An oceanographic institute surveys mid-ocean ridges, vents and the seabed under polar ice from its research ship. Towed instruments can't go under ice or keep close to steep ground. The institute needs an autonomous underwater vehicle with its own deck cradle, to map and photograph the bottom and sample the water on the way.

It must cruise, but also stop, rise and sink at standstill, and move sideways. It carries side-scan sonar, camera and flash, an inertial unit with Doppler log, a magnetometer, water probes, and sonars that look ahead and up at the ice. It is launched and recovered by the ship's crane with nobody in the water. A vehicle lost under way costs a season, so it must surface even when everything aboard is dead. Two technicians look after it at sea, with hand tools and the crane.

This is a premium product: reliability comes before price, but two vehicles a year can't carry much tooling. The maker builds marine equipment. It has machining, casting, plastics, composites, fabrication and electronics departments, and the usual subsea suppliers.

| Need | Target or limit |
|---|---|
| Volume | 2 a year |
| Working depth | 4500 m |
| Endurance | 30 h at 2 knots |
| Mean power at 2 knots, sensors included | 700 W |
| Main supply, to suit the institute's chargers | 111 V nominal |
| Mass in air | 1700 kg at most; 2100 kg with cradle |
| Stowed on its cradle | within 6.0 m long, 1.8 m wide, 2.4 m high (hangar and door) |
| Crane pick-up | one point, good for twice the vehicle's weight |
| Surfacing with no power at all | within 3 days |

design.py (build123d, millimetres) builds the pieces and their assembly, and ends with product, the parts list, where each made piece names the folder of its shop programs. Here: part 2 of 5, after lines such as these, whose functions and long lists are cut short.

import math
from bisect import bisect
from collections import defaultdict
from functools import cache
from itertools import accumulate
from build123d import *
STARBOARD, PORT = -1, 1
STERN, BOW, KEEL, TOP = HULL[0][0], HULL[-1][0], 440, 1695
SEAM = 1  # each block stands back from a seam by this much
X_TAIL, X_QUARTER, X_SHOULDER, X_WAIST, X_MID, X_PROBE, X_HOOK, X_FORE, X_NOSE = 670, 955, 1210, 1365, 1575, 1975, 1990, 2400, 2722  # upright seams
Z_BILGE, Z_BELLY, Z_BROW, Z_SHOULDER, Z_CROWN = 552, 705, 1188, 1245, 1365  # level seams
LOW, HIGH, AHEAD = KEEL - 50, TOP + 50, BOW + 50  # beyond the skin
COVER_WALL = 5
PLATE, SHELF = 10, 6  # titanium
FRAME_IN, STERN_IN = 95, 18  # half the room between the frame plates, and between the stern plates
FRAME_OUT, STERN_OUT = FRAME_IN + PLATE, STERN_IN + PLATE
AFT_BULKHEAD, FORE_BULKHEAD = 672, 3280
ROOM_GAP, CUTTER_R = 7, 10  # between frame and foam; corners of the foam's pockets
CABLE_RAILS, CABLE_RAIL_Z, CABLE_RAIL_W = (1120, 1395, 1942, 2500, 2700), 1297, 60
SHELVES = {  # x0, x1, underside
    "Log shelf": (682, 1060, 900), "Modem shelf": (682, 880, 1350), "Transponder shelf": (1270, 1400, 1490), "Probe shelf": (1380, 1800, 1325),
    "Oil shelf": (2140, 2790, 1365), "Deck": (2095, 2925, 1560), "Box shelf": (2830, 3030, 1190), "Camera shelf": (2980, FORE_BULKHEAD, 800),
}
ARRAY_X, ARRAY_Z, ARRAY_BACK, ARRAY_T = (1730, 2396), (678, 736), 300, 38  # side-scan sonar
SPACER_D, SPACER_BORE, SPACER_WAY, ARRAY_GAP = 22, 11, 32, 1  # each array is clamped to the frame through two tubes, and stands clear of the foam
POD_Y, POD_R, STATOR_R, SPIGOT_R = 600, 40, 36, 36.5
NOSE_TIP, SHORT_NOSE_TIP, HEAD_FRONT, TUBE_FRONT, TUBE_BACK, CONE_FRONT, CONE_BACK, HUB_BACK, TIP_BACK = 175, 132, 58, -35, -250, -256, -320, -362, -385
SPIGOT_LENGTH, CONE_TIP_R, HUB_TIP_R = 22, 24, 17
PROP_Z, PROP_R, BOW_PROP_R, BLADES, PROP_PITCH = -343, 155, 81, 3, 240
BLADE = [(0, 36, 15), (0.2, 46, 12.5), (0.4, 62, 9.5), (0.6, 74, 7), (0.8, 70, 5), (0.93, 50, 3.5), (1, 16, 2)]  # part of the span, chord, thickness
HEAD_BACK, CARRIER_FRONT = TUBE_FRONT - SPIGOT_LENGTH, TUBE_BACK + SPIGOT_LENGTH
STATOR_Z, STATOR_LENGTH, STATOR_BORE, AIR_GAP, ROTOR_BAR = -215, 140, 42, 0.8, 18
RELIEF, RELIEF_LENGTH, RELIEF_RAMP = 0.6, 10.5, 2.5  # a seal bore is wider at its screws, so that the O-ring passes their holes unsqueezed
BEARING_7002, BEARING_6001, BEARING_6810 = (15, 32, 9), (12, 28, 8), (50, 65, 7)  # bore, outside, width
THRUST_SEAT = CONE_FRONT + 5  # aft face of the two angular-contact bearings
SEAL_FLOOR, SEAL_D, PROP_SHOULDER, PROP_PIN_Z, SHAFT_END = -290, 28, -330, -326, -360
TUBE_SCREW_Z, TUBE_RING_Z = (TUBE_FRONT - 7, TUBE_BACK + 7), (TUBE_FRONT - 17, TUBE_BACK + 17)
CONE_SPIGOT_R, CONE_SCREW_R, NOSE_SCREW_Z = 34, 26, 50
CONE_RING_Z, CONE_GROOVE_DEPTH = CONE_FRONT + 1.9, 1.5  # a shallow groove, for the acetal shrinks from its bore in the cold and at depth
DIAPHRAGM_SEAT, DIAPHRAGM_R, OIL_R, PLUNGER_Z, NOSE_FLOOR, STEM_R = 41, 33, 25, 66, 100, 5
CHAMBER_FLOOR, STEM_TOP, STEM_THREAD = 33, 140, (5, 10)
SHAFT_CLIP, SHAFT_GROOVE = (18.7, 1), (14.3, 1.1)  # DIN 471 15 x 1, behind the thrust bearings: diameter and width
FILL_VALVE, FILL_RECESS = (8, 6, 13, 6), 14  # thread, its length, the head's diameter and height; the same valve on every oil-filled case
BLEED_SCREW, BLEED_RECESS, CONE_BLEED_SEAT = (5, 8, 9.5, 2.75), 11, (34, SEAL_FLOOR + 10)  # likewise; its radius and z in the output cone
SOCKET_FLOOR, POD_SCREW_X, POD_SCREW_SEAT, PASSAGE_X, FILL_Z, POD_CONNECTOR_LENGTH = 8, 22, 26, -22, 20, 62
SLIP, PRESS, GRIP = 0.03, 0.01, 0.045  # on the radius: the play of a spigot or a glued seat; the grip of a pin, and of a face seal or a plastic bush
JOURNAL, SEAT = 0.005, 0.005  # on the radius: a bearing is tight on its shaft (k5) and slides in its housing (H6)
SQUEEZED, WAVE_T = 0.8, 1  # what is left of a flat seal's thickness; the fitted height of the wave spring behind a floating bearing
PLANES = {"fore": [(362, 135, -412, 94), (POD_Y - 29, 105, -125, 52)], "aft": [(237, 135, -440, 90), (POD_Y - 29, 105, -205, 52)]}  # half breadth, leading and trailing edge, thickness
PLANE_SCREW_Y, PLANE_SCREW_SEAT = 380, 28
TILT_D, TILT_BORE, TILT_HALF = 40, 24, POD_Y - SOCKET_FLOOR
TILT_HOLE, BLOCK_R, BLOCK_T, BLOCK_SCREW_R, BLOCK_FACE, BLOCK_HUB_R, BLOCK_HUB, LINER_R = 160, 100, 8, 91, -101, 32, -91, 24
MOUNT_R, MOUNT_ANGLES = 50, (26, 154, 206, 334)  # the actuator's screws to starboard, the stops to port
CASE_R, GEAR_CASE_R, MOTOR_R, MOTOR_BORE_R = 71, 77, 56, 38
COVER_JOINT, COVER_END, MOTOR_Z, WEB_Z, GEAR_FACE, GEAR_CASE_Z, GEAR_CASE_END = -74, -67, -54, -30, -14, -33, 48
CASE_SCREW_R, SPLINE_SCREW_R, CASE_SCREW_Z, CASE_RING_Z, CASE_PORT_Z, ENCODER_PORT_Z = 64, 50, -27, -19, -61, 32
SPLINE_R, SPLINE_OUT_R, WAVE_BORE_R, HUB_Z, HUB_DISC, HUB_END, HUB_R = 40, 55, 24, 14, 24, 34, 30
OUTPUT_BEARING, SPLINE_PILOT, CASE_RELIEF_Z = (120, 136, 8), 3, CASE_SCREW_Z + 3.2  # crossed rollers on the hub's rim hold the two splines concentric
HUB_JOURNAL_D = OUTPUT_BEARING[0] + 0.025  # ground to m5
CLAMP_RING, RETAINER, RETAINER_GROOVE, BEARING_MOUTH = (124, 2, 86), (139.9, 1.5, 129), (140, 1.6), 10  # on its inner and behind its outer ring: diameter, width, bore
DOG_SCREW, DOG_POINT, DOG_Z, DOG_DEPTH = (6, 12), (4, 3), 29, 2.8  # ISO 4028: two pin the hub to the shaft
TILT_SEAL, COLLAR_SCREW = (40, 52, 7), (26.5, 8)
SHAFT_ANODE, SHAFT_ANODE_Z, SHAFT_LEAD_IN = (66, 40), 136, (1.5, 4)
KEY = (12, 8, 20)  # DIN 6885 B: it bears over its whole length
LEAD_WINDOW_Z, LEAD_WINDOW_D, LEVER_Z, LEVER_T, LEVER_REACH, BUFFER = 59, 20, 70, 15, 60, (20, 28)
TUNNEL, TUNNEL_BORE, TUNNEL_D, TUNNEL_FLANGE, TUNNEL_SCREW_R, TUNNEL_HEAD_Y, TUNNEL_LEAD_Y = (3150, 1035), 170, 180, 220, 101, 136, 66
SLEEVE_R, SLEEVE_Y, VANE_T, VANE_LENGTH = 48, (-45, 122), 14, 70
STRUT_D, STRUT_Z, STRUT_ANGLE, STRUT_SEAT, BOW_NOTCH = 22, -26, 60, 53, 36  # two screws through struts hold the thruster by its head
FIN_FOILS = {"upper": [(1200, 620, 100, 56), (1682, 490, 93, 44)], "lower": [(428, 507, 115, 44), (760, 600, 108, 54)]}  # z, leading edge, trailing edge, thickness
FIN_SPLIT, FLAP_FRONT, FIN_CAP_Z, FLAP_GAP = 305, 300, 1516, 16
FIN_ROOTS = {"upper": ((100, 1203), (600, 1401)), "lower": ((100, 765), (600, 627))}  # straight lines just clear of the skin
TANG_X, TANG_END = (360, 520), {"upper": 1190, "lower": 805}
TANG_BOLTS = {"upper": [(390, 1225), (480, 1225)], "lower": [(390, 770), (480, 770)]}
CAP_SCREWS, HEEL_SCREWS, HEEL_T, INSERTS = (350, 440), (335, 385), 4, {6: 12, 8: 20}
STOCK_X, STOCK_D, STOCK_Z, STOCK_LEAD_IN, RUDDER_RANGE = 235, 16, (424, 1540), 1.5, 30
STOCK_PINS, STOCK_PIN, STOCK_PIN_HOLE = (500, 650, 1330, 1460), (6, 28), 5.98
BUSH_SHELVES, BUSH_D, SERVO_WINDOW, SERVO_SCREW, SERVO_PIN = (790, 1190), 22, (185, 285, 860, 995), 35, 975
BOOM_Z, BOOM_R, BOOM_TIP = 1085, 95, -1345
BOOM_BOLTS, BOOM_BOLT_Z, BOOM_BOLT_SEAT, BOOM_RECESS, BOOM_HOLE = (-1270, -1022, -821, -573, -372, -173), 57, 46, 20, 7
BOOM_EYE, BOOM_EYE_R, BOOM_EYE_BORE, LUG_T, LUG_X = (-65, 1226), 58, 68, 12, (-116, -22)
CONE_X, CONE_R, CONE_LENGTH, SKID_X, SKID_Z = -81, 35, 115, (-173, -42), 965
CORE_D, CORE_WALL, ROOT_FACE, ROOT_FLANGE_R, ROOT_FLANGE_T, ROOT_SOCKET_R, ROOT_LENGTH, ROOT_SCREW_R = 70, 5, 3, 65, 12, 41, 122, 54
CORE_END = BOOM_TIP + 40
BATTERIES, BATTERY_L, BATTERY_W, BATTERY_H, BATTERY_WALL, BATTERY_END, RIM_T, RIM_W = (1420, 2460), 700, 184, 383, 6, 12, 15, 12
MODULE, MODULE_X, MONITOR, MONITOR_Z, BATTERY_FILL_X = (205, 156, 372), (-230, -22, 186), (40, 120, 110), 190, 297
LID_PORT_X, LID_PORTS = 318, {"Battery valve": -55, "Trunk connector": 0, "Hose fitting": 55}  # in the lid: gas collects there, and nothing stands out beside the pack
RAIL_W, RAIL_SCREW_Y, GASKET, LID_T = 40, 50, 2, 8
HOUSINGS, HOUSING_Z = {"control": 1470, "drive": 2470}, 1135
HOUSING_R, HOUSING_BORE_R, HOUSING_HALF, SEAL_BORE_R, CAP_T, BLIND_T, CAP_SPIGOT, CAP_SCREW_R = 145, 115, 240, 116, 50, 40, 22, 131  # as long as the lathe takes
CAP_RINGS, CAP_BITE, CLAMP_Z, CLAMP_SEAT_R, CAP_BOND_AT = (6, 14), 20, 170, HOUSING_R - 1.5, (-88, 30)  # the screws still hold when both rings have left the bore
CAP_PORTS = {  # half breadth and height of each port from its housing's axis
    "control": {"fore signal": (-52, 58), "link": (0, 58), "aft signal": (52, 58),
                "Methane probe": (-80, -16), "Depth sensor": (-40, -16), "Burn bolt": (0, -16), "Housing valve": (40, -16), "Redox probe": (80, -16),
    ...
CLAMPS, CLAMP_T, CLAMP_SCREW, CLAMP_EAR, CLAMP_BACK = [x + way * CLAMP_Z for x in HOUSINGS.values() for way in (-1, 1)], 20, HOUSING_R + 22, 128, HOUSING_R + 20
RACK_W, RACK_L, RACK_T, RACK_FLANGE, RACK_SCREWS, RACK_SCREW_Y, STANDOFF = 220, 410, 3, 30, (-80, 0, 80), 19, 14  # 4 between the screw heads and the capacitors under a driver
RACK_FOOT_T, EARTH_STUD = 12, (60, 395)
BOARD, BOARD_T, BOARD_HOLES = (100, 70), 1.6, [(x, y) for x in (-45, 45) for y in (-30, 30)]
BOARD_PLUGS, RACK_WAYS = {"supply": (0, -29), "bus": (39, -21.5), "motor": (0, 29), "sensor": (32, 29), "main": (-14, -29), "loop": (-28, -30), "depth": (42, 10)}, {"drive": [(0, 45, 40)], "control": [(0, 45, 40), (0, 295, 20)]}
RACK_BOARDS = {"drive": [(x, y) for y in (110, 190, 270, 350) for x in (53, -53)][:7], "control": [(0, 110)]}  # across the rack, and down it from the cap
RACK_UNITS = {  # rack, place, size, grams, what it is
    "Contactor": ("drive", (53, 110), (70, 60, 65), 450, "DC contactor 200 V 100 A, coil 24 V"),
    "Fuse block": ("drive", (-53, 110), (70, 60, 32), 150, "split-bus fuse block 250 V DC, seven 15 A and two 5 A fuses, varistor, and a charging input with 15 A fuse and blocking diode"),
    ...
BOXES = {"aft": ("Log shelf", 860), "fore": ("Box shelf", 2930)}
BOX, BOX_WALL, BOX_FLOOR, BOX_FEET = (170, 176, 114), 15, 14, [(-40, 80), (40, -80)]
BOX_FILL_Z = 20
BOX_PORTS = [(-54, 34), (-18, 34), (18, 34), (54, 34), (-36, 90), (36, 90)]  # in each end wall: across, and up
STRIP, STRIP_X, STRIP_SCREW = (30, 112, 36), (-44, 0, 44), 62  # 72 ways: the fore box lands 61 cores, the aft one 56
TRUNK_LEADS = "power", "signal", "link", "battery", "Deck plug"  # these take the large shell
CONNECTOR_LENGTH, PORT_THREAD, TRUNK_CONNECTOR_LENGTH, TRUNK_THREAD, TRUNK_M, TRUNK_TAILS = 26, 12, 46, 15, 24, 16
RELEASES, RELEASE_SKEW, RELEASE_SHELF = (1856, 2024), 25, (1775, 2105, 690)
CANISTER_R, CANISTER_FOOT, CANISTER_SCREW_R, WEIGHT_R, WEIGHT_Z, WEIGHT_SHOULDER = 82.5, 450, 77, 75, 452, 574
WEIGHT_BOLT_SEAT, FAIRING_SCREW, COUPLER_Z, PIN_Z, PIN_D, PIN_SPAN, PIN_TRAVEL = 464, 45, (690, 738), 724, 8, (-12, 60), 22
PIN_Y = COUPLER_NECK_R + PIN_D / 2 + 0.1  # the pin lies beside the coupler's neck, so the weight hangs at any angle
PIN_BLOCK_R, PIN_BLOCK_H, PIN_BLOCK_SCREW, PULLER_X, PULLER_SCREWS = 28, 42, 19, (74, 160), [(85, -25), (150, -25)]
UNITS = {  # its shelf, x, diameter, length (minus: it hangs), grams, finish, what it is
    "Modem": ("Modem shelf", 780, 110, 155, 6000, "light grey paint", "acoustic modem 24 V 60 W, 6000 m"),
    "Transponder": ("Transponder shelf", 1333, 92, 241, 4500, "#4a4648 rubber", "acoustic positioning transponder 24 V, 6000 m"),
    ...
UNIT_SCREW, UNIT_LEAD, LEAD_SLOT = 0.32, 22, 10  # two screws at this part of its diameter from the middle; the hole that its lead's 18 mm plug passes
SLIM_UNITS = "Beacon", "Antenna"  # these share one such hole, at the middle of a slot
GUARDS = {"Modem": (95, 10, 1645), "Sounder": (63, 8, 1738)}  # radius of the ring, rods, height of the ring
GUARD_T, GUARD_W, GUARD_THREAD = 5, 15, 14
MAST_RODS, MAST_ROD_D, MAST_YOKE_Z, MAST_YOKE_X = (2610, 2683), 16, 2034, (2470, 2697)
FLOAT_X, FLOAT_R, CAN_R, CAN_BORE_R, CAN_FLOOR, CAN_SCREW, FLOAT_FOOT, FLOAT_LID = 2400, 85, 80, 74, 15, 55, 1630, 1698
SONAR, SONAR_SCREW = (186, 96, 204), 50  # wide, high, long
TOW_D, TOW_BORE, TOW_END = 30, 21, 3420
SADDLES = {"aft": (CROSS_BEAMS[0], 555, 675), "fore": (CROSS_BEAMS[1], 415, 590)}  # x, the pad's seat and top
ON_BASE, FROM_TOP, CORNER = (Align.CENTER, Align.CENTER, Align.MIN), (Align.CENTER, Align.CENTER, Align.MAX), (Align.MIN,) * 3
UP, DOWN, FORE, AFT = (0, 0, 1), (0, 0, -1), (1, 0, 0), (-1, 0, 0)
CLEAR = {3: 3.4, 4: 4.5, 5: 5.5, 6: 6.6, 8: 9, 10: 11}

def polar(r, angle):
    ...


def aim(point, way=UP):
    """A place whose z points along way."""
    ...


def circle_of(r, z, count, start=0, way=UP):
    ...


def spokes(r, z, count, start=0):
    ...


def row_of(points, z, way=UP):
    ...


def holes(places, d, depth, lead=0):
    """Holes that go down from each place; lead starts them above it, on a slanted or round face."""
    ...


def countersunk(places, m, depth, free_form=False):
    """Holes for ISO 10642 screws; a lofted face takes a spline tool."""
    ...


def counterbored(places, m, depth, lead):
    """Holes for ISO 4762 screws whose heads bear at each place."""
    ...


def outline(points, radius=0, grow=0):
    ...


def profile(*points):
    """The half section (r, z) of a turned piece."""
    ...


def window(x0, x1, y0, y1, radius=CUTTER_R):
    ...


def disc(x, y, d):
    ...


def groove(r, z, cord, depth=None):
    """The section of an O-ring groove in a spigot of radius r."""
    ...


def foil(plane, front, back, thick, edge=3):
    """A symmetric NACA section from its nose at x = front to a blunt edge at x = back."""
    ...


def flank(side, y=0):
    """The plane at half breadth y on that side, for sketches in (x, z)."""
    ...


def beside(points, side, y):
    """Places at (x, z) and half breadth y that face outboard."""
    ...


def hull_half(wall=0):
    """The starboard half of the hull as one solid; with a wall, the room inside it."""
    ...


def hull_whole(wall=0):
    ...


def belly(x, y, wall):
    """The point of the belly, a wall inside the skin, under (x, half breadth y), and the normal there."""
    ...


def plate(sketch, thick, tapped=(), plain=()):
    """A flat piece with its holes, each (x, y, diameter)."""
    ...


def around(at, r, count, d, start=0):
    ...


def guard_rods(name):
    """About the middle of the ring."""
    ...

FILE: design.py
def make_shelf(name):
    """A level plate between the frame plates, with two screw holes and a way for the lead of each unit on it."""
    x0, x1, _ = SHELVES[name]
    flat = window(x0, x1, -FRAME_IN, FRAME_IN, 0)
    plain = [h for shelf, x, d, *_ in UNITS.values() if shelf == name for h in around((x, 0), UNIT_SCREW * d, 2, CLEAR[6], 90)]
    plain += [(x, 0, UNIT_LEAD) for unit, (shelf, x, *_) in UNITS.items() if shelf == name and unit not in SLIM_UNITS]
    plain += [(x + u, v, CLEAR[6]) for shelf, x in BOXES.values() if shelf == name for u, v in BOX_FEET]
    if name == "Deck":
        aft, fore = (UNITS[unit][1] for unit in SLIM_UNITS)
        flat -= window(aft - LEAD_SLOT / 2, fore + LEAD_SLOT / 2, -LEAD_SLOT / 2, LEAD_SLOT / 2, 4)
        plain += [((aft + fore) / 2, 0, UNIT_LEAD), *around((FLOAT_X, 0), CAN_SCREW, 2, CLEAR[6], 90), (FLOAT_X, 0, UNIT_LEAD)]
    return plate(flat, SHELF, plain=plain)


def make_sonar_shelf():
    return plate(window(-FRAME_IN, FRAME_IN, -50, 50, 0), SHELF, plain=[*around((0, 0), SONAR_SCREW, 2, CLEAR[6]), (0, 0, UNIT_LEAD)])


def release_frame(k):
    return Pos(RELEASES[k], 0, 0) * Rot(0, 0, RELEASE_SKEW + 180 * k)


def make_release_shelf():
    at = lambda points, d: [(*tuple((release_frame(k) * Pos(*p[:2], 0)).position)[:2], d) for k in (0, 1) for p in points]
    return plate(window(*RELEASE_SHELF[:2], -FRAME_IN, FRAME_IN, 0), PLATE, at(around((0, 0), PIN_BLOCK_SCREW, 2, 6, 90), 6) + at([(x, y + PIN_Y) for x, y in PULLER_SCREWS], 5),
                 at(around((0, 0), CANISTER_SCREW_R, 2, 5, 30), CLEAR[5]) + at([(0, 0)], 22))


def make_rib(name):
    """Backs the belly cover over a saddle; its x is the half breadth."""
    x = SADDLES[name][0] + (PLATE / 2 if name == "fore" else -PLATE / 2)
    foot = belly(x, FRAME_OUT, COVER_WALL)[0].Z + 0.1
    heights = [foot + (Z_BELLY - 5 - foot) * (k / 10) ** 2 for k in range(1, 11)]
    edge = [(-min(p.Y for p, _ in hull_half(COVER_WALL).find_intersection_points(Axis((x, -500, z), (0, 1, 0)))) - 0.1, z) for z in heights]
    return plate(outline([(FRAME_OUT, foot), *edge, (FRAME_OUT, heights[-1])]), PLATE)


def make_boom_plate():
    return plate(disc(0, 0, 2 * ROOT_FLANGE_R), PLATE, around((0, 0), ROOT_SCREW_R, 8, 8, 22.5), [(0, 0, 30)])


def make_bush_shelf():
    return plate(window(-30, 30, -STERN_IN, STERN_IN, 0), PLATE, plain=[(0, 0, BUSH_D)])


def make_servo_shelf():
    return plate(window(-44, 44, -48, 48, 5), PLATE, around((0, 0), SERVO_SCREW * math.sqrt(2), 4, 6, 45), [(0, 0, 24)])


def make_bar(d, length, bore=0):
    """Sawn rod or tube, standing on z = 0."""
    with BuildPart() as bar:
        Cylinder(d / 2, length, align=ON_BASE)
        if bore:
            Hole(bore / 2)
    return bar.part


def shelf_top(name):
    return SHELVES[name][2] + SHELF


def make_tapped_rod(d, length):
    """Its foot is welded on; a ring or yoke is screwed to its top."""
    with BuildPart() as rod:
        Cylinder(d / 2, length, align=ON_BASE)
        holes([aim((0, 0, length))], 5, GUARD_THREAD)
    return rod.part


def make_guard_rod(name):
    return make_tapped_rod(GUARDS[name][1], GUARDS[name][2] - shelf_top(UNITS[name][0]))


def make_guard_ring(name):
    return plate(disc(0, 0, 2 * GUARDS[name][0]), GUARD_T, plain=[(0, 0, 2 * (GUARDS[name][0] - GUARD_W)), *[(*p, CLEAR[5]) for p in guard_rods(name)]])


def make_mast_rod():
    return make_tapped_rod(MAST_ROD_D, MAST_YOKE_Z - shelf_top("Deck"))


def make_mast_yoke():
    return plate(window(*MAST_YOKE_X, -34, 34, 25), GUARD_T, plain=[(UNITS["Beacon"][1], 0, UNITS["Beacon"][2] + 2), *[(x, 0, CLEAR[5]) for x in MAST_RODS]])


def make_cable_rail():
    """The trunks are tied to these; the ties aren't drawn"""
    return plate(window(-CABLE_RAIL_W / 2, CABLE_RAIL_W / 2, -FRAME_IN, FRAME_IN, 0), PLATE)


def make_tow_socket():
    return make_bar(TOW_D, TOW_END - FORE_BULKHEAD - PLATE, TOW_BORE)


def make_array_spacer():
    length = ARRAY_BACK - FRAME_OUT
    return make_turned((SPACER_BORE / 2, 0), (SPACER_D / 2, 0, 0.5), (SPACER_D / 2, length, 0.5), (SPACER_BORE / 2, length))


# ---------------------------------------------------------------- thruster
TUBE_SCREWS = [spokes(POD_R, z, 4, 45) for z in TUBE_SCREW_Z]
NOSE_SCREWS, CONE_SCREWS = spokes(POD_R, NOSE_SCREW_Z, 4, 45), circle_of(CONE_SCREW_R, CARRIER_FRONT, 4)
POD_SCREWS = [aim((POD_SCREW_X, way * POD_SCREW_SEAT, 0), (0, way, 0)) for way in (1, -1)]
STRUT_SCREWS = [spokes(STRUT_SEAT, STRUT_Z, 1, way * STRUT_ANGLE)[0] for way in (1, -1)]
POD_SOCKET = aim((SOCKET_FLOOR, 0, 0), FORE)
# A pod is filled nose down through its valve until oil leaves the bleed; that is shut, and oil is pumped on until the stem stands at its height
POD_FILL, CONE_BLEED = aim((FILL_VALVE[3] + 0.5 - POD_R, 0, FILL_Z), AFT), aim((CONE_BLEED_SEAT[0], 0, CONE_BLEED_SEAT[1]), FORE)


def tube_spigot(face, way):
    """The outline of a spigot that enters the motor tube, from its end to the shoulder at face."""
    r, step = SPIGOT_R - SLIP, face + way * (RELIEF_LENGTH - 0.5)
    return [(r, face + way * SPIGOT_LENGTH, 1), (r, step + way * 0.3), (r + RELIEF, step - way * 0.7), (r + RELIEF, face)]


def make_pod_head(bow=False):
    """Takes the tilt shaft, or in the bow two screws, and the connector, the fore bearing and the diaphragm."""
    seat, bore = HEAD_BACK + BEARING_6001[2] + WAVE_T, BEARING_6001[1] / 2 + SEAT
    with BuildPart() as head:
        revolve(profile((0, seat + 4), (11, seat + 4), (11, seat), (bore, seat), (bore, HEAD_BACK, 0.5), *tube_spigot(TUBE_FRONT, -1),
                        (POD_R, TUBE_FRONT), (POD_R, HEAD_FRONT), (DIAPHRAGM_R, HEAD_FRONT, 0.5), (DIAPHRAGM_R, DIAPHRAGM_SEAT), (OIL_R + 3, DIAPHRAGM_SEAT), (OIL_R + 3, CHAMBER_FLOOR), (0, CHAMBER_FLOOR)), Axis.Z)
        revolve(groove(SPIGOT_R, TUBE_RING_Z[0], 2), Axis.Z, mode=Mode.SUBTRACT)
        holes([aim((PASSAGE_X, 0, HEAD_BACK), DOWN)], 10, CHAMBER_FLOOR - HEAD_BACK + 1)  # oil and leads
        if bow:
            with Locations((SOCKET_FLOOR, 0, 0)):
                Box(POD_R, 3 * POD_R, BOW_NOTCH, align=(Align.MIN, Align.CENTER, Align.CENTER), mode=Mode.SUBTRACT)  # room for fingers at the plug
            holes(STRUT_SCREWS, 8, STRUT_SEAT - POD_R + 14)
        else:
            holes([POD_SOCKET], TILT_D + 0.05, 0, POD_R)
            counterbored(POD_SCREWS, 6, 10, 20)
        holes([POD_SOCKET], 12, 14)
        holes([POD_SOCKET], 10.2, SOCKET_FLOOR - PASSAGE_X)
        holes([POD_FILL], FILL_RECESS, 0, 10)
        holes([POD_FILL], FILL_VALVE[0], FILL_VALVE[1] + 4)
        holes(TUBE_SCREWS[0], 4, 12)
        countersunk(NOSE_SCREWS, 4, 9)
    return head.part


def make_pod_nose(tip=NOSE_TIP):
    """The dome over the compensator; the sea enters at its tip."""
    start, vent, rim = (HEAD_FRONT if tip == NOSE_TIP else tip - 22), STEM_R + 0.25, DIAPHRAGM_SEAT + SQUEEZED
    with BuildPart() as nose:
        with BuildSketch(Plane.XZ):
            with BuildLine():
                ogive = [(POD_R * math.cos(a), start + (tip - start) * math.sin(a)) for a in (math.acos(vent / POD_R) * k / 12 for k in range(13))]
                Spline(*ogive)
                Polyline(ogive[-1], (vent, NOSE_FLOOR), (OIL_R, NOSE_FLOOR), (OIL_R, rim), (DIAPHRAGM_R - SLIP - 0.5, rim), (DIAPHRAGM_R - SLIP, rim + 0.5),
                         (DIAPHRAGM_R - SLIP, HEAD_FRONT), *[(POD_R, HEAD_FRONT)] * (start > HEAD_FRONT), ogive[0])
            make_face()
        revolve(axis=Axis.Z)
        holes(NOSE_SCREWS, 4, 17)
    return nose.part


def make_motor_tube():
    mouth = lambda face, way: [(SPIGOT_R + RELIEF, face, 0.5), (SPIGOT_R + RELIEF, face + way * RELIEF_LENGTH), (SPIGOT_R, face + way * (RELIEF_LENGTH + RELIEF_RAMP)),
                               (SPIGOT_R, face + way * (SPIGOT_LENGTH + 1)), (STATOR_R + SLIP, face + way * (SPIGOT_LENGTH + 1))]
    with BuildPart() as tube:
        revolve(profile((POD_R, TUBE_BACK), (POD_R, TUBE_FRONT), *mouth(TUBE_FRONT, -1), *mouth(TUBE_BACK, 1)[::-1]), Axis.Z)
        countersunk(TUBE_SCREWS[0] + TUBE_SCREWS[1], 4, 6)
    return tube.part


def make_bearing_carrier():
    seat, lip = BEARING_7002[1] / 2 + SEAT, THRUST_SEAT + 2 * BEARING_7002[2]
    with BuildPart() as carrier:
        revolve(profile((13, CARRIER_FRONT), (13, lip), (seat, lip), (seat, THRUST_SEAT, 0.5), (CONE_SPIGOT_R, THRUST_SEAT), (CONE_SPIGOT_R, CONE_FRONT, 0.5), (POD_R, CONE_FRONT), (POD_R, TUBE_BACK),
                        *tube_spigot(TUBE_BACK, 1)[::-1]), Axis.Z)
        revolve(groove(SPIGOT_R, TUBE_RING_Z[1], 2), Axis.Z, mode=Mode.SUBTRACT)
        holes(TUBE_SCREWS[1], 4, 12)
        holes(CONE_SCREWS, CLEAR[5], CARRIER_FRONT - THRUST_SEAT)
    return carrier.part


def make_output_cone():
    """Holds the shaft seal's seat and the wet thrust washer, and clamps the bearings."""
    spigot = CONE_SPIGOT_R - SLIP
    with BuildPart() as cone:
        with BuildSketch(Plane.XZ):
            with BuildLine():
                TangentArc((POD_R, CONE_FRONT), (CONE_TIP_R, CONE_BACK), tangent=(0, -1))
                Polyline((CONE_TIP_R, CONE_BACK), (18, CONE_BACK), (18, CONE_BACK + 3), (8, CONE_BACK + 3), (8, SEAL_FLOOR), (SEAL_D / 2 - GRIP, SEAL_FLOOR), (SEAL_D / 2 - GRIP, THRUST_SEAT),
                         (spigot - 0.5, THRUST_SEAT), (spigot, THRUST_SEAT - 0.5), (spigot, CONE_FRONT), (POD_R, CONE_FRONT))
            make_face()
        revolve(axis=Axis.Z)
        revolve(groove(CONE_SPIGOT_R, CONE_RING_Z, 2, CONE_GROOVE_DEPTH), Axis.Z, mode=Mode.SUBTRACT)
        holes(circle_of(CONE_SCREW_R, THRUST_SEAT, 4), 5, 14)
        holes([CONE_BLEED], BLEED_RECESS, 0, 10)
        holes([CONE_BLEED], BLEED_SCREW[0], BLEED_SCREW[1] + 1)
        holes([CONE_BLEED], 4.2, CONE_BLEED_SEAT[0] - SEAL_D / 2 + 1)
    return cone.part


def make_motor_shaft():
    bar, neck, fore, lip = ROTOR_BAR / 2, BEARING_7002[0] / 2 + JOURNAL, BEARING_6001[0] / 2 + JOURNAL, THRUST_SEAT + 2 * BEARING_7002[2]
    with BuildPart() as shaft:
        revolve(profile((0, SHAFT_END), (6, SHAFT_END, 0.5), (6, PROP_SHOULDER), (neck, PROP_SHOULDER, 0.5), (neck, lip), (bar, lip), (bar, HEAD_BACK - 3), (8, HEAD_BACK - 3), (8, HEAD_BACK),
                        (fore, HEAD_BACK), (fore, HEAD_BACK + 9, 0.5), (0, HEAD_BACK + 9)), Axis.Z)
        revolve(Plane.XZ * window(SHAFT_GROOVE[0] / 2, bar, THRUST_SEAT - SHAFT_CLIP[1] - 0.05, THRUST_SEAT - SHAFT_CLIP[1] - 0.05 + SHAFT_GROOVE[1], 0), Axis.Z, mode=Mode.SUBTRACT)
        holes([aim((0, 0, SHAFT_END), DOWN)], 6, 14)
        holes([aim((10, 0, PROP_PIN_Z), FORE)], 4, 20)
    return shaft.part


def make_plunger():
    """A rod screwed into its stem holds it back, or draws oil in."""
    with BuildPart() as plunger:
        revolve(profile((0, PLUNGER_Z), (22, PLUNGER_Z, 1), (22, PLUNGER_Z + 4), (10.6, PLUNGER_Z + 4), (10.6, PLUNGER_Z + 9, 0.5), (STEM_R, PLUNGER_Z + 9), (STEM_R, STEM_TOP, 1.2), (0, STEM_TOP)), Axis.Z)
        holes([aim((0, 0, STEM_TOP))], *STEM_THREAD)
    return plunger.part


def make_compensator_spring():
    return make_bar(26, NOSE_FLOOR - PLUNGER_Z - 4, 21.6)


def make_tip_cone():
    with BuildPart() as tip:
        revolve(profile((3.3, HUB_BACK), (HUB_TIP_R, HUB_BACK), (7.5, TIP_BACK), (5.5, TIP_BACK), (5.5, TIP_BACK + 9), (3.3, TIP_BACK + 9)), Axis.Z)
    return tip.part


def make_propeller(hand=1, radius=PROP_R):
    """Three blades of constant pitch. The large ones push 140 N at 5 N m and 280 N at 10 N m; four give three knots at 520 rpm."""
    sections = []
    for part, chord, thick in BLADE:
        r = 12 + (radius - 12) * part
        angle = min(math.atan2(PROP_PITCH * radius / PROP_R, 2 * math.pi * r), math.radians(55))
        plane, half = Plane(origin=(r, 0, PROP_Z), x_dir=(0, hand * math.cos(angle), math.sin(angle)), z_dir=FORE), chord * (0.2 + 0.3 * radius / PROP_R)
        sections.append(foil(plane, half, -half, thick, 1.2).outer_wire())
    blade = Solid.make_loft(sections)
    with BuildPart() as propeller:
        revolve(profile((0, HUB_BACK), (HUB_TIP_R, HUB_BACK), (CONE_TIP_R - 0.5, CONE_BACK - 1.5), (0, CONE_BACK - 1.5)), Axis.Z)
        with PolarLocations(0, BLADES):
            add(blade)
        holes([aim((0, 0, CONE_BACK))], 15.3, CONE_BACK - PROP_SHOULDER)
        holes([aim((0, 0, CONE_BACK))], 12.3, 50)
        with Locations((0, 0, PROP_PIN_Z - 2.3)):
            Box(29, 4.3, 10, align=ON_BASE, mode=Mode.SUBTRACT)  # for the drive pin
    return propeller.part


def make_plane(end, side):
    """Turns with its pod, which lies in the groove at its tip."""
    with BuildPart() as plane:
        loft([foil(flank(side, y), front, back, thick) for y, front, back, thick in PLANES[end]], ruled=True)
        with Locations(aim((0, side * POD_Y, 0), FORE)):
            Cylinder(POD_R + 0.5, 1000, mode=Mode.SUBTRACT)
        holes(beside([(0, 0)], side, POD_Y), TILT_D + 0.4, POD_Y)
        counterbored([aim((0, side * PLANE_SCREW_Y, way * PLANE_SCREW_SEAT), (0, 0, way)) for way in (1, -1)], 8, 10, 40)
    return plane.part


def make_tunnel():
    """The bow thruster's duct with its sleeve, three vanes and two struts; z runs to port."""
    screws = [tunnel_frame().inverse() * bow_frame() * place for place in STRUT_SCREWS]
    with BuildPart() as tunnel:
        Cylinder(TUNNEL_D / 2, 700)
        add((tunnel_frame().inverse() * hull_whole()), mode=Mode.INTERSECT)
        with Locations((0, 0, -FRAME_OUT)):
            Cylinder(TUNNEL_FLANGE / 2, 8, align=FROM_TOP)
        holes([aim((0, 0, 350))], TUNNEL_BORE, 700)
        with Locations((0, 0, SLEEVE_Y[0])):
            Cylinder(SLEEVE_R, SLEEVE_Y[1] - SLEEVE_Y[0], align=ON_BASE)
        with PolarLocations((SLEEVE_R + TUNNEL_BORE / 2) / 2, 3, start_angle=90):
            Box(TUNNEL_BORE / 2 - SLEEVE_R + 4, VANE_T, VANE_LENGTH)
        with Locations(*[place * Pos(0, 0, POD_R + 2 - STRUT_SEAT) for place in screws]):
            Cylinder(STRUT_D / 2, TUNNEL_BORE / 2 - POD_R, align=ON_BASE)
        holes([aim((0, 0, SLEEVE_Y[1]))], 2 * POD_R + 0.4, SLEEVE_Y[1] - SLEEVE_Y[0])
        counterbored(screws, 8, STRUT_SEAT - POD_R + 2, TUNNEL_D / 2)
        holes([aim((0, -TUNNEL_D / 2, TUNNEL_LEAD_Y), (0, -1, 0))], 20, 10, 2)
        holes(circle_of(TUNNEL_SCREW_R, -FRAME_OUT, 3, -30), CLEAR[6], 8)
    return tunnel.part


def tunnel_frame():
    return Location(Plane(origin=(TUNNEL[0], 0, TUNNEL[1]), x_dir=FORE, z_dir=(0, 1, 0)))


# ---------------------------------------------------------------- tilt drive; its y points down
MOUNT_HOLES = [polar(MOUNT_R, a) for a in MOUNT_ANGLES]
COVER_SCREW_START = 15
COVER_SCREWS, CASE_SCREWS = circle_of(CASE_SCREW_R, BLOCK_FACE, 6, COVER_SCREW_START, DOWN), spokes(GEAR_CASE_R, CASE_SCREW_Z, 4, 22.5)
FLEX_SCREWS, HUB_SCREWS = circle_of(CASE_SCREW_R, GEAR_FACE + 4, 8), circle_of(SPLINE_SCREW_R, HUB_DISC, 8, 22.5)
CASE_PORT, ENCODER_PORT = aim((CASE_R - 1, 0, CASE_PORT_Z), FORE), aim((GEAR_CASE_R - 1, 0, ENCODER_PORT_Z), FORE)
TILT_FILL, MOTOR_BLEED, GEAR_BLEED = Rot(0, 0, 90) * CASE_PORT, Rot(0, 0, -90) * CASE_PORT, Rot(0, 0, -90) * ENCODER_PORT  # oil goes in at the bottom, and air leaves the top of each chamber
DOG_SCREWS, ANODE_SEAT = spokes(TILT_D / 2 - DOG_DEPTH + DOG_SCREW[1], DOG_Z, 2), aim((*COLLAR_SCREW, SHAFT_ANODE[1] / 2), (0, 1, 0))
SEAL_SEAT_R, KEY_Z, OUTPUT_BEARING_Z = TILT_SEAL[1] / 2, (HUB_Z + HUB_END) / 2, HUB_DISC - OUTPUT_BEARING[2]


def upright(r, z):
    return [aim((0, way * r, z), (0, way, 0)) for way in (1, -1)]


def make_tilt_shaft():
    """Its ends lead into the seals, liners and pods. The seals go on over a thin fitting sleeve, which covers the holes and the window."""
    end = lambda way: [(TILT_BORE / 2, way * TILT_HALF), (TILT_D / 2 - SHAFT_LEAD_IN[0], way * TILT_HALF), (TILT_D / 2, way * (TILT_HALF - SHAFT_LEAD_IN[1]))]
    with BuildPart() as shaft:
        revolve(profile(*end(1), *end(-1)[::-1]), Axis.Z)
        for way in (1, -1):
            holes(upright(TILT_D / 2, way * (POD_Y - POD_SCREW_X)), 6, 10, 1)
            holes(upright(TILT_D / 2, way * PLANE_SCREW_Y), 8, 10, 1)
        holes(spokes(TILT_D / 2, LEVER_Z + LEVER_T / 2, 2), 8, 10, 1)
        holes(spokes(TILT_D / 2, DOG_Z, 2), DOG_POINT[0], DOG_DEPTH, 1)
        holes([aim((0, -TILT_D / 2, LEAD_WINDOW_Z), (0, -1, 0))], LEAD_WINDOW_D, 16, 1)
        with BuildSketch(Plane.XZ.offset(TILT_D / 2 - 5)):
            with Locations((0, KEY_Z)):
                SlotCenterToCenter(KEY[2], KEY[0], rotation=90)
        extrude(amount=10, mode=Mode.SUBTRACT)
    return shaft.part


def make_bearing_block():
    """Its pilot is loose in the welded frame: it centres itself on the shaft before its screws are drawn tight."""
    face, pilot = -FRAME_OUT - BLOCK_T, TILT_HOLE / 2 - 0.3
    with BuildPart() as block:
        revolve(profile((LINER_R, face, 0.5), (BLOCK_R, face, 0.5), (BLOCK_R, -FRAME_OUT), (pilot, -FRAME_OUT), (pilot, BLOCK_FACE, 1), (BLOCK_HUB_R - SLIP, BLOCK_FACE),
                        (BLOCK_HUB_R - SLIP, BLOCK_HUB, 1), (LINER_R, BLOCK_HUB, 0.5)), Axis.Z)
        holes(circle_of(BLOCK_SCREW_R, face, 6, 0, DOWN), CLEAR[8], BLOCK_T)
        holes(row_of(MOUNT_HOLES, face, DOWN), CLEAR[8], BLOCK_FACE - face)
    return block.part


def make_liner():
    bore, r, end = TILT_D / 2 + 0.15, LINER_R + GRIP, -FRAME_OUT - BLOCK_T - 1
    with BuildPart() as liner:
        revolve(profile((bore, end, 0.5), (r, end, 0.5), (r, BLOCK_HUB), (LINER_R + 4, BLOCK_HUB), (LINER_R + 4, BLOCK_HUB + 2.8), (bore, BLOCK_HUB + 2.8, 0.5)), Axis.Z)
    return liner.part

def make_motor_cover():
    seal, seat, floor = BLOCK_HUB + 4, BEARING_6810[1] / 2 + SEAT, COVER_END - BEARING_6810[2]
    with BuildPart() as cover:
        revolve(profile((BLOCK_HUB_R, BLOCK_FACE, 0.5), (CASE_R, BLOCK_FACE, 0.5), (CASE_R, COVER_JOINT), (MOTOR_R - SLIP, COVER_JOINT), (MOTOR_R - SLIP, COVER_END, 1), (seat, COVER_END, 0.5), (seat, floor),
                        (29.5, floor), (29.5, floor - 1), (21, floor - 1), (21, seal + TILT_SEAL[2]), (SEAL_SEAT_R, seal + TILT_SEAL[2]), (SEAL_SEAT_R, seal, 0.5), (BLOCK_HUB_R, seal)), Axis.Z)
        revolve(groove(MOTOR_R, COVER_JOINT + 3, 2), Axis.Z, mode=Mode.SUBTRACT)
        countersunk(COVER_SCREWS, 5, COVER_JOINT - BLOCK_FACE)
        holes(row_of(MOUNT_HOLES, BLOCK_FACE, DOWN), 8, 15)
    return cover.part


def make_motor_housing():
    seat, floor, pilot = BEARING_6810[1] / 2 + SEAT, WEB_Z + BEARING_6810[2] + WAVE_T, CASE_R - 0.015
    with BuildPart() as housing:
        revolve(profile((MOTOR_R, COVER_JOINT, 0.8), (CASE_R + RELIEF - SLIP, COVER_JOINT, 0.5), (CASE_R + RELIEF - SLIP, CASE_RELIEF_Z - 0.6), (pilot, CASE_RELIEF_Z + 0.4),
                        (pilot, GEAR_FACE, 1), (29.5, GEAR_FACE), (29.5, floor), (seat, floor), (seat, WEB_Z, 0.5), (MOTOR_R, WEB_Z)), Axis.Z)
        revolve(groove(CASE_R, CASE_RING_Z, 2), Axis.Z, mode=Mode.SUBTRACT)
        holes(circle_of(CASE_SCREW_R, COVER_JOINT, 6, COVER_SCREW_START, DOWN), 5, 15)
        holes(circle_of(CASE_SCREW_R, GEAR_FACE, 8), 5, 10)
        holes(CASE_SCREWS, 5, 18)
        holes([CASE_PORT], 22, 0, 5)
        holes([CASE_PORT], 12, 17)
        holes([TILT_FILL, MOTOR_BLEED], FILL_RECESS, 0, 5)
        holes([TILT_FILL], FILL_VALVE[0], 17)
        holes([MOTOR_BLEED], BLEED_SCREW[0], 17)
        holes([aim((47, 0, GEAR_FACE))], 8, GEAR_FACE - WEB_Z)  # oil way
    return housing.part


def make_rotor_shaft():
    bore, seat, start = TILT_D / 2 + 1, BEARING_6810[0] / 2 + JOURNAL, COVER_END - BEARING_6810[2]
    with BuildPart() as shaft:
        revolve(profile((bore, start), (seat, start, 0.5), (seat, COVER_END), (seat + 1, COVER_END), (seat + 1, WEB_Z), (seat, WEB_Z), (seat, 0, 0.3), (WAVE_BORE_R - SLIP, 0), (WAVE_BORE_R - SLIP, 11, 0.5), (bore, 11)), Axis.Z)
    return shaft.part


def make_output_hub(journal_d=HUB_JOURNAL_D):
    """Centres the circular spline in its recess, and runs in the output bearing."""
    bore, recess, journal, shoulder, rim = TILT_D / 2 + 0.02, SPLINE_OUT_R + 0.01, journal_d / 2, OUTPUT_BEARING[0] / 2 + 2, HUB_Z - SPLINE_PILOT
    with BuildPart() as hub:
        revolve(profile((bore, HUB_Z, 0.5), (recess, HUB_Z), (recess, rim, 0.5), (shoulder, rim, 0.5), (shoulder, OUTPUT_BEARING_Z), (journal, OUTPUT_BEARING_Z), (journal, HUB_DISC, 0.5),
                        (HUB_R, HUB_DISC), (HUB_R, HUB_END, 0.5), (bore, HUB_END, 0.5)), Axis.Z)
        holes(HUB_SCREWS, CLEAR[5], HUB_DISC - HUB_Z)
        holes(DOG_SCREWS, DOG_SCREW[0], DOG_SCREW[1], 2)
        with Locations((0, -TILT_D / 2, KEY_Z)):
            Box(KEY[0], 2 * 3.3, 30, mode=Mode.SUBTRACT)
    return hub.part


def make_clamp_ring():
    """Under the hub's screws, it holds the output bearing's inner ring against its shoulder."""
    d, thick, bore = CLAMP_RING
    return plate(disc(0, 0, d), thick, plain=[(0, 0, bore), *[(p.position.X, p.position.Y, CLEAR[5]) for p in HUB_SCREWS]])


def make_gear_housing():
    """The output bearing's outer ring lies between its shoulder and a retaining ring."""
    floor, seal, boss = GEAR_CASE_END - 9, GEAR_CASE_END - TILT_SEAL[2], GEAR_CASE_R - 1 - PORT_THREAD
    seat = OUTPUT_BEARING[1] / 2 + SEAT
    with BuildPart() as housing:
        revolve(profile((CASE_R + RELIEF, GEAR_CASE_Z, 0.5), (GEAR_CASE_R, GEAR_CASE_Z, 0.5), (GEAR_CASE_R, GEAR_CASE_END, 2), (SEAL_SEAT_R, GEAR_CASE_END, 0.5), (SEAL_SEAT_R, seal), (21, seal), (21, floor),
                        (boss, floor), (boss, HUB_DISC), (seat, HUB_DISC), (seat, BEARING_MOUTH, 1), (CASE_R - 1.5, BEARING_MOUTH), (CASE_R - 1.5, GEAR_FACE + 4), (CASE_R, GEAR_FACE + 4),
                        (CASE_R, CASE_RELIEF_Z + RELIEF_RAMP), (CASE_R + RELIEF, CASE_RELIEF_Z)), Axis.Z)
        revolve(Plane.XZ * window(boss, RETAINER_GROOVE[0] / 2, OUTPUT_BEARING_Z - RETAINER_GROOVE[1], OUTPUT_BEARING_Z, 0), Axis.Z, mode=Mode.SUBTRACT)
        countersunk(CASE_SCREWS, 5, 9)
        holes([ENCODER_PORT], 22, 0, 5)
        holes([ENCODER_PORT], 12, PORT_THREAD + 3)
        holes([GEAR_BLEED], FILL_RECESS, 0, 5)
        holes([GEAR_BLEED], BLEED_SCREW[0], PORT_THREAD + 3)
    return housing.part


def make_stop_lever():
    """Meets the buffers just past the range."""
    with BuildPart() as lever:
        with BuildSketch() as sketch:
            Circle(32)
            add(window(-8, 8, 0, LEVER_REACH, 0))
            fillet(sketch.vertices().filter_by(lambda v: abs(abs(v.X) - 8) < 0.01), 5.5)
            Circle(TILT_D / 2 + 0.3, mode=Mode.SUBTRACT)
        extrude(amount=LEVER_T)
        holes(spokes(32, LEVER_T / 2, 2), CLEAR[8], 14, 1)
    return lever.part


# ---------------------------------------------------------------- fins and rudder
def fin_root(name, x):
    (x0, z0), (x1, z1) = FIN_ROOTS[name]
    return z0 + (z1 - z0) * (x - x0) / (x1 - x0)


def fin_part(name, side_view):
    """What lies inside an outline (x, z) of the whole fin."""
    with BuildPart(mode=Mode.PRIVATE) as fin:
        loft([foil(Plane.XY.offset(z), front, back, thick) for z, front, back, thick in FIN_FOILS[name]], ruled=True)
        extrude(Plane.XZ * outline(side_view), 50, both=True, mode=Mode.INTERSECT)
    return fin.part


def make_fin(name):
    tip, (x0, x1) = FIN_CAP_Z if name == "upper" else LOW, TANG_X
    into = 6 if name == "upper" else -6
    with BuildPart() as fin:
        add(fin_part(name, [(FIN_SPLIT, tip), (FIN_SPLIT, fin_root(name, FIN_SPLIT)), (650, fin_root(name, 650)), (650, tip)]))
        extrude(Plane.XZ * outline([(x0, TANG_END[name]), (x1, TANG_END[name]), (x1, fin_root(name, x1) + into), (x0, fin_root(name, x0) + into)]), STERN_IN - 0.2, both=True)
        holes(beside(TANG_BOLTS[name], STARBOARD, STERN_IN), CLEAR[8], 2 * STERN_IN)
        if name == "upper":
            holes([aim((x, 0, FIN_CAP_Z)) for x in CAP_SCREWS], 9, 28)
        else:
            holes([aim((x, 0, FIN_FOILS[name][0][0]), DOWN) for x in HEEL_SCREWS], 7, 16)
    return fin.part


def make_flap(name):
    tip, gap = (FIN_CAP_Z - 3, FLAP_GAP) if name == "upper" else (FIN_FOILS[name][0][0] + 1, -FLAP_GAP)
    with BuildPart() as flap:
        add(fin_part(name, [(50, tip), (50, fin_root(name, 50) + gap), (FLAP_FRONT, fin_root(name, FLAP_FRONT) + gap), (FLAP_FRONT, tip)]))
        holes([aim((STOCK_X, 0, HIGH))], STOCK_D + 0.3, HIGH)
        holes(beside([(STOCK_X, z) for z in STOCK_PINS], STARBOARD, 30), 6.1, 60)
    return flap.part


def make_fin_cap():
    with BuildPart() as cap:
        add(fin_part("upper", [(50, FIN_CAP_Z), (650, FIN_CAP_Z), (650, HIGH), (50, HIGH)]))
        counterbored([aim((x, 0, FIN_CAP_Z + 96)) for x in CAP_SCREWS], 8, 96, 100)
        holes([aim((STOCK_X, 0, FIN_CAP_Z), DOWN)], STOCK_D + 0.6, STOCK_Z[1] + 3 - FIN_CAP_Z)
    return cap.part


def make_heel_plate():
    return plate(window(STOCK_X - 16, HEEL_SCREWS[1] + 16, -16, 16, 12), HEEL_T, plain=[(STOCK_X, 0, STOCK_D + 0.6), *[(x, 0, CLEAR[6]) for x in HEEL_SCREWS]])


def make_rudder_stock():
    with BuildPart() as stock:
        revolve(profile((0, STOCK_Z[0]), (STOCK_D / 2, STOCK_Z[0], STOCK_LEAD_IN), (STOCK_D / 2, STOCK_Z[1], STOCK_LEAD_IN), (0, STOCK_Z[1])), Axis.Z)
        holes(beside([(0, z) for z in (*STOCK_PINS, SERVO_PIN)], STARBOARD, 10), STOCK_PIN_HOLE, 20)
    return stock.part


def make_rudder_bush():
    """Its groove takes a DIN 471 circlip under the shelf."""
    bore, r, root = STOCK_D / 2 + 0.15, BUSH_D / 2 + GRIP, BUSH_D / 2 - 0.5
    with BuildPart() as bush:
        revolve(profile((bore, -8, 0.5), (r, -8, 0.8), (r, -1.5), (root, -1.5), (root, -0.2), (r, -0.2), (r, PLATE), (15, PLATE), (15, PLATE + 4), (bore, PLATE + 4, 0.5)), Axis.Z)
    return bush.part


# ---------------------------------------------------------------- boom
def boom_pockets():
    """Cut from the flat of each half: a sketch in x and the height from the axis, and its depth"""
    flange = ROOT_FACE - ROOT_FLANGE_T - 22
    return [(window(LUG_X[0] - 2, LUG_X[1] + 2, -BOOM_R - 30, BOOM_R + 30), LUG_T / 2 + 0.5), (window(CORE_END - 15, STERN + 30, -CORE_D / 2 - 0.5, CORE_D / 2 + 0.5), CORE_D / 2),
            (window(flange, STERN + 30, -ROOT_FLANGE_R - 2, ROOT_FLANGE_R + 2), 38), (window(ROOT_FACE - ROOT_LENGTH - 12, STERN + 30, -ROOT_SOCKET_R - 1, ROOT_SOCKET_R + 1), ROOT_SOCKET_R + 1),
            (window(flange, STERN + 30, -55, 55), ROOT_FLANGE_R + 1)]


BOOM_SCREWS = [(x, way * BOOM_BOLT_Z) for x in BOOM_BOLTS for way in (1, -1)]


@cache
def make_boom_half():
    """Lies on its flat face."""
    with BuildPart() as half:
        with BuildSketch(Plane.YZ.offset(BOOM_TIP)):
            Circle(BOOM_R)
            Rectangle(2 * BOOM_R, BOOM_R, align=(Align.CENTER, Align.MIN), mode=Mode.INTERSECT)
        extrude(amount=STERN - SEAM - BOOM_TIP)
        for sketch, depth in boom_pockets():
            extrude(sketch, depth, dir=UP, mode=Mode.SUBTRACT)
        holes(row_of(BOOM_SCREWS, BOOM_BOLT_SEAT), BOOM_HOLE, BOOM_BOLT_SEAT)
        holes(row_of(BOOM_SCREWS, BOOM_BOLT_SEAT), BOOM_RECESS, 0, BOOM_R)
    return half.part


def make_boom_root():
    """z runs aft from the flange's face"""
    bore = CORE_D / 2 + 0.15
    with BuildPart() as root:
        revolve(profile((15, 0), (ROOT_FLANGE_R, 0, 0.5), (ROOT_FLANGE_R, ROOT_FLANGE_T, 0.5), (ROOT_SOCKET_R, ROOT_FLANGE_T), (ROOT_SOCKET_R, ROOT_LENGTH, 0.5), (bore, ROOT_LENGTH, 1), (bore, ROOT_FLANGE_T), (15, ROOT_FLANGE_T)), Axis.Z)
        holes(circle_of(ROOT_SCREW_R, ROOT_FLANGE_T, 8, 22.5), CLEAR[8], ROOT_FLANGE_T)
    return root.part


def make_boom_core():
    return make_bar(CORE_D, ROOT_FACE - ROOT_FLANGE_T - CORE_END, CORE_D - 2 * CORE_WALL)


def make_boom_eye():
    (x, z), top = BOOM_EYE, BOOM_Z + BOOM_R + 1
    with BuildPart() as eye:
        with BuildSketch():
            add(window(*LUG_X, BOOM_Z + ROOT_SOCKET_R, top, 0))
            add(window(x - BOOM_EYE_R, x + BOOM_EYE_R, top, z, 0))
            add(disc(x, z, 2 * BOOM_EYE_R))
            add(window(x + BOOM_EYE_R - 40, x + BOOM_EYE_R + 1, BOOM_Z, top, 0) - window(*LUG_X, BOOM_Z, top, 0), mode=Mode.SUBTRACT)
            add(disc(x, z, BOOM_EYE_BORE), mode=Mode.SUBTRACT)
        extrude(amount=LUG_T)
    return eye.part


def make_boom_lug():
    with BuildPart() as lug:
        extrude(window(*LUG_X, BOOM_Z - BOOM_R + 0.5, BOOM_Z - ROOT_SOCKET_R, 0), LUG_T, dir=UP)
        holes([aim((CONE_X, BOOM_Z - BOOM_R + 0.5, LUG_T / 2), (0, -1, 0))], 8, 18)
    return lug.part


def make_boom_skid():
    with BuildPart() as skid:
        extrude(Plane.XY.offset(SKID_Z) * window(*SKID_X, -38, 38, 20), 31, dir=UP)
        with Locations(aim((0, 0, BOOM_Z), FORE)):
            Cylinder(BOOM_R, 1000, mode=Mode.SUBTRACT)
        holes([aim((CONE_X, 0, SKID_Z), DOWN)], CLEAR[8], 40)
    return skid.part


def make_guide_cone():
    with BuildPart() as cone:
        revolve(profile((0, 0), (CONE_R, 0, 1), (CONE_R, 20), (6, CONE_LENGTH), (0, CONE_LENGTH)), Axis.Z)
        holes([aim((0, 0, 0), DOWN)], 8, 20)
    return cone.part


# ---------------------------------------------------------------- batteries
RIM_SCREWS = [(x, y * (BATTERY_W - RIM_W) / 2) for x in (-342, -205, -68, 68, 205, 342) for y in (1, -1)]
BATTERY_INSIDE = BATTERY_L - 2 * BATTERY_END


def make_battery_side():
    return plate(window(-BATTERY_INSIDE / 2, BATTERY_INSIDE / 2, BATTERY_WALL, BATTERY_H, 0), BATTERY_WALL)


def make_battery_floor():
    """Its fill valve looks down beside the rail, where it is reached with the belly cover off."""
    return plate(window(-BATTERY_INSIDE / 2, BATTERY_INSIDE / 2, -BATTERY_W / 2, BATTERY_W / 2, 0), BATTERY_WALL, [(BATTERY_FILL_X, 0, FILL_VALVE[0])])


def make_battery_end():
    with BuildPart() as end:
        add(plate(window(-BATTERY_W / 2, BATTERY_W / 2, 0, BATTERY_H, 0), BATTERY_END))
        holes([aim((y, 0, BATTERY_END / 2), (0, -1, 0)) for y in (-RAIL_SCREW_Y, RAIL_SCREW_Y)], 6, 14)
    return end.part


def battery_top(opening):
    top = window(-BATTERY_L / 2, BATTERY_L / 2, -BATTERY_W / 2, BATTERY_W / 2, 2)
    return top - window(-BATTERY_L / 2 + 15, BATTERY_L / 2 - 15, RIM_W - BATTERY_W / 2, BATTERY_W / 2 - RIM_W, 4) if opening else top


def make_battery_rim():
    """Its holes are blind, so that no oil passes the gasket."""
    with BuildPart() as rim:
        extrude(battery_top(True), RIM_T, dir=UP)
        holes(row_of(RIM_SCREWS, RIM_T), 5, 9)
    return rim.part


def make_battery_gasket():
    return plate(battery_top(True), GASKET, plain=[(*p, CLEAR[5]) for p in RIM_SCREWS])


def make_battery_lid():
    return plate(battery_top(False), LID_T, [(LID_PORT_X, y, TRUNK_M if piece == "Trunk connector" else 12) for piece, y in LID_PORTS.items()], [(*p, CLEAR[5]) for p in RIM_SCREWS])


RAIL_HOLES = [(0, way * (FRAME_IN + PLATE / 2)) for way in (1, -1)], [((RAIL_W - BATTERY_END) / 2, way * RAIL_SCREW_Y) for way in (1, -1)]


def make_battery_rail():
    return plate(window(-RAIL_W / 2, RAIL_W / 2 + 3, -FRAME_OUT - 3, FRAME_OUT + 3, 3), PLATE, plain=[(*p, CLEAR[6]) for row in RAIL_HOLES for p in row])


# ---------------------------------------------------------------- pressure housings
CAP_BOND = aim((*CAP_BOND_AT, CAP_T))


def cap_screws(z, way=UP):
    return circle_of(CAP_SCREW_R, z, 8, 22.5, way)


def is_trunk(lead):
    return any(word in lead for word in TRUNK_LEADS)


def cap_port(housing, lead):
    y, z = CAP_PORTS[housing][lead]
    return aim((y * math.copysign(1, X_HOOK - HOUSINGS[housing]), z, CAP_T))


def make_pressure_tube():
    ends = [[(SEAL_BORE_R, way * HOUSING_HALF, 1.5), (SEAL_BORE_R, way * (HOUSING_HALF - CAP_SPIGOT - 2)), (HOUSING_BORE_R, way * (HOUSING_HALF - CAP_SPIGOT - 2))] for way in (1, -1)]
    with BuildPart() as tube:
        revolve(profile((HOUSING_R, -HOUSING_HALF), (HOUSING_R, HOUSING_HALF), *ends[0], *ends[1][::-1]), Axis.Z)
        for z in (CLAMP_Z, -CLAMP_Z):
            revolve(Plane.XZ * window(CLAMP_SEAT_R, HOUSING_R + 1, z - CLAMP_T / 2 - 0.3, z + CLAMP_T / 2 + 0.3, 0), Axis.Z, mode=Mode.SUBTRACT)
        holes(cap_screws(HOUSING_HALF) + cap_screws(-HOUSING_HALF, DOWN), 8, CAP_BITE + 3)
    return tube.part


def make_end_cap(housing=None):
    """Blind, or with that housing's ports."""
    spigot, thick, jacks = SEAL_BORE_R - 2 * SLIP, CAP_T if housing else BLIND_T, circle_of(CAP_SCREW_R, 0, 2, 0, DOWN)
    with BuildPart() as cap:
        revolve(profile((0, -CAP_SPIGOT), (spigot, -CAP_SPIGOT, 1.5), (spigot, 0), (HOUSING_R, 0), (HOUSING_R, thick, 1.5), (0, thick)), Axis.Z)
        for z in CAP_RINGS:
            revolve(groove(SEAL_BORE_R, -z, 3), Axis.Z, mode=Mode.SUBTRACT)
        holes(cap_screws(thick), CLEAR[8], thick)
        holes(jacks, 8, thick)  # two of its screws jack it out by these threads
        holes(circle_of(CAP_SCREW_R, thick, 2), CLEAR[8], thick - 14)
        if housing:
            holes([CAP_BOND], 6, 12)
            for large, m, depth, tails in ((True, TRUNK_M, TRUNK_THREAD + 3, TRUNK_TAILS), (False, 12, PORT_THREAD + 2, 10.2)):
                ports = [cap_port(housing, lead) for lead in CAP_PORTS[housing] if is_trunk(lead) == large]
                holes(ports, m, depth)
                holes(ports, tails, thick + CAP_SPIGOT)
            holes([aim((x, RACK_SCREW_Y, -CAP_SPIGOT), DOWN) for x in RACK_SCREWS], 5, 10)
    return cap.part


def unit_screws(name):
    """Where the two screws of a unit on a rack go through it."""
    _, (x, y), (length, _, _), *_ = RACK_UNITS[name]
    return [(x + way * (length / 2 - 15), y) for way in (-1, 1)]


def rack_standoffs(name):
    return [(x + u, y + v) for x, y in RACK_BOARDS[name] for u, v in BOARD_HOLES]


def make_rack(name):
    """A channel of sheet. It lies on z = 0 and runs along y from its flange on the cap to its flange on the foot."""
    with BuildPart() as rack:
        with BuildSketch(Plane.YZ) as section:
            add(window(0, RACK_L, 0, RACK_FLANGE, 0) - window(RACK_T, RACK_L - RACK_T, RACK_T, 2 * RACK_FLANGE, 0))
            fillet(section.vertices().group_by(Axis.Y)[1], RACK_T)
            fillet(section.vertices().group_by(Axis.Y)[0], 2 * RACK_T)
        extrude(amount=RACK_W / 2, both=True)
        holes(row_of(rack_standoffs(name), RACK_T), 4.2, RACK_T)
        holes(row_of([p for n, row in RACK_UNITS.items() if row[0] == name for p in unit_screws(n)], RACK_T), CLEAR[4], RACK_T)
        holes([aim((x, 0, RACK_SCREW_Y), (0, -1, 0)) for x in RACK_SCREWS], CLEAR[5], RACK_T)
        holes([aim((x, RACK_L, RACK_SCREW_Y), (0, 1, 0)) for x in RACK_SCREWS], CLEAR[4], RACK_T)
        for x, y, d in RACK_WAYS[name] + [(*EARTH_STUD, CLEAR[6])] * (name == "drive"):
            holes([aim((x, y, RACK_T))], d, RACK_T)
    return rack.part


def make_rack_foot():
    """Carries the rack's far end in the bore."""
    return plate(disc(0, 0, 2 * HOUSING_BORE_R - 1), RACK_FOOT_T, [(x, -RACK_SCREW_Y, 4) for x in RACK_SCREWS], [(0, 52, 80), (0, -70, 50)])


def make_board():
    """The bare board of a motor driver, or of the safety controller."""
    return plate(window(-BOARD[0] / 2, BOARD[0] / 2, -BOARD[1] / 2, BOARD[1] / 2, 0), BOARD_T, plain=[(*p, 3.2) for p in BOARD_HOLES])


CLAMP_SCREWS = [aim((CLAMP_EAR, way * CLAMP_SCREW, CLAMP_T / 2), FORE) for way in (1, -1)]


def make_housing_clamp():
    """Its x is the half breadth, its y the height from the housing's axis."""
    half = [(70, HOUSING_R), (FRAME_OUT, HOUSING_R), (FRAME_OUT, CLAMP_SCREW + 16), (CLAMP_EAR, CLAMP_SCREW + 16), (CLAMP_EAR, HOUSING_R + 5), (CLAMP_BACK, 85)]
    with BuildPart() as clamp:
        extrude(outline(half + [(x, -y) for x, y in half[::-1]]) - disc(0, 0, 2 * CLAMP_SEAT_R), CLAMP_T, dir=UP)
        holes(CLAMP_SCREWS, CLEAR[8], CLAMP_EAR - FRAME_OUT)
    return clamp.part


# ---------------------------------------------------------------- junction boxes
LID_SCREWS = [(x * (BOX[0] - BOX_WALL) / 2, y * (BOX[1] - BOX_WALL) / 2) for x in (-1, 0, 1) for y in (-1, 0, 1) if x or y]
BOX_SOCKETS = [aim((way * BOX[0] / 2, y, z), (way, 0, 0)) for way in (-1, 1) for y, z in BOX_PORTS]
BOX_FILL = aim((0, -BOX[1] / 2, BOX_FILL_Z), (0, -1, 0))  # it faces a window of the frame
STRIP_SCREWS = [(x, way * STRIP_SCREW) for x in STRIP_X for way in (-1, 1)]


def box_plan(inset, radius=0):
    return window(inset - BOX[0] / 2, BOX[0] / 2 - inset, inset - BOX[1] / 2, BOX[1] / 2 - inset, radius)


def make_junction_box():
    """The two trunk ports are in its +x wall, which faces the middle of the vehicle."""
    with BuildPart() as box:
        Box(*BOX, align=ON_BASE)
        extrude(Plane.XY.offset(BOX_FLOOR) * box_plan(BOX_WALL, CUTTER_R), BOX[2], dir=UP, mode=Mode.SUBTRACT)
        holes(row_of(LID_SCREWS, BOX[2]), 5, 13)
        holes(row_of(BOX_FEET, 0, DOWN), 6, 16)
        holes(row_of(STRIP_SCREWS, BOX_FLOOR), 4, 9.5)
        holes(BOX_SOCKETS[:-2], 12, BOX_WALL + 3)
        holes(BOX_SOCKETS[-2:], TRUNK_M, BOX_WALL + 3)
        holes([BOX_FILL], FILL_VALVE[0], BOX_WALL + 3)
    return box.part


def make_box_gasket():
    return plate(box_plan(0, 2) - box_plan(BOX_WALL, CUTTER_R), GASKET, plain=[(*p, CLEAR[5]) for p in LID_SCREWS])


def make_box_lid():
    """Air is let out by the valve in its middle."""
    return plate(box_plan(0, 2), LID_T, [(0, 0, 12)], [(*p, CLEAR[5]) for p in LID_SCREWS])


# ---------------------------------------------------------------- weight release and recovery float
SHELF_Z, SHELF_TOP = RELEASE_SHELF[2], RELEASE_SHELF[2] + PLATE
FAIRING_SCREWS = circle_of(FAIRING_SCREW, KEEL, 2, 0, DOWN)
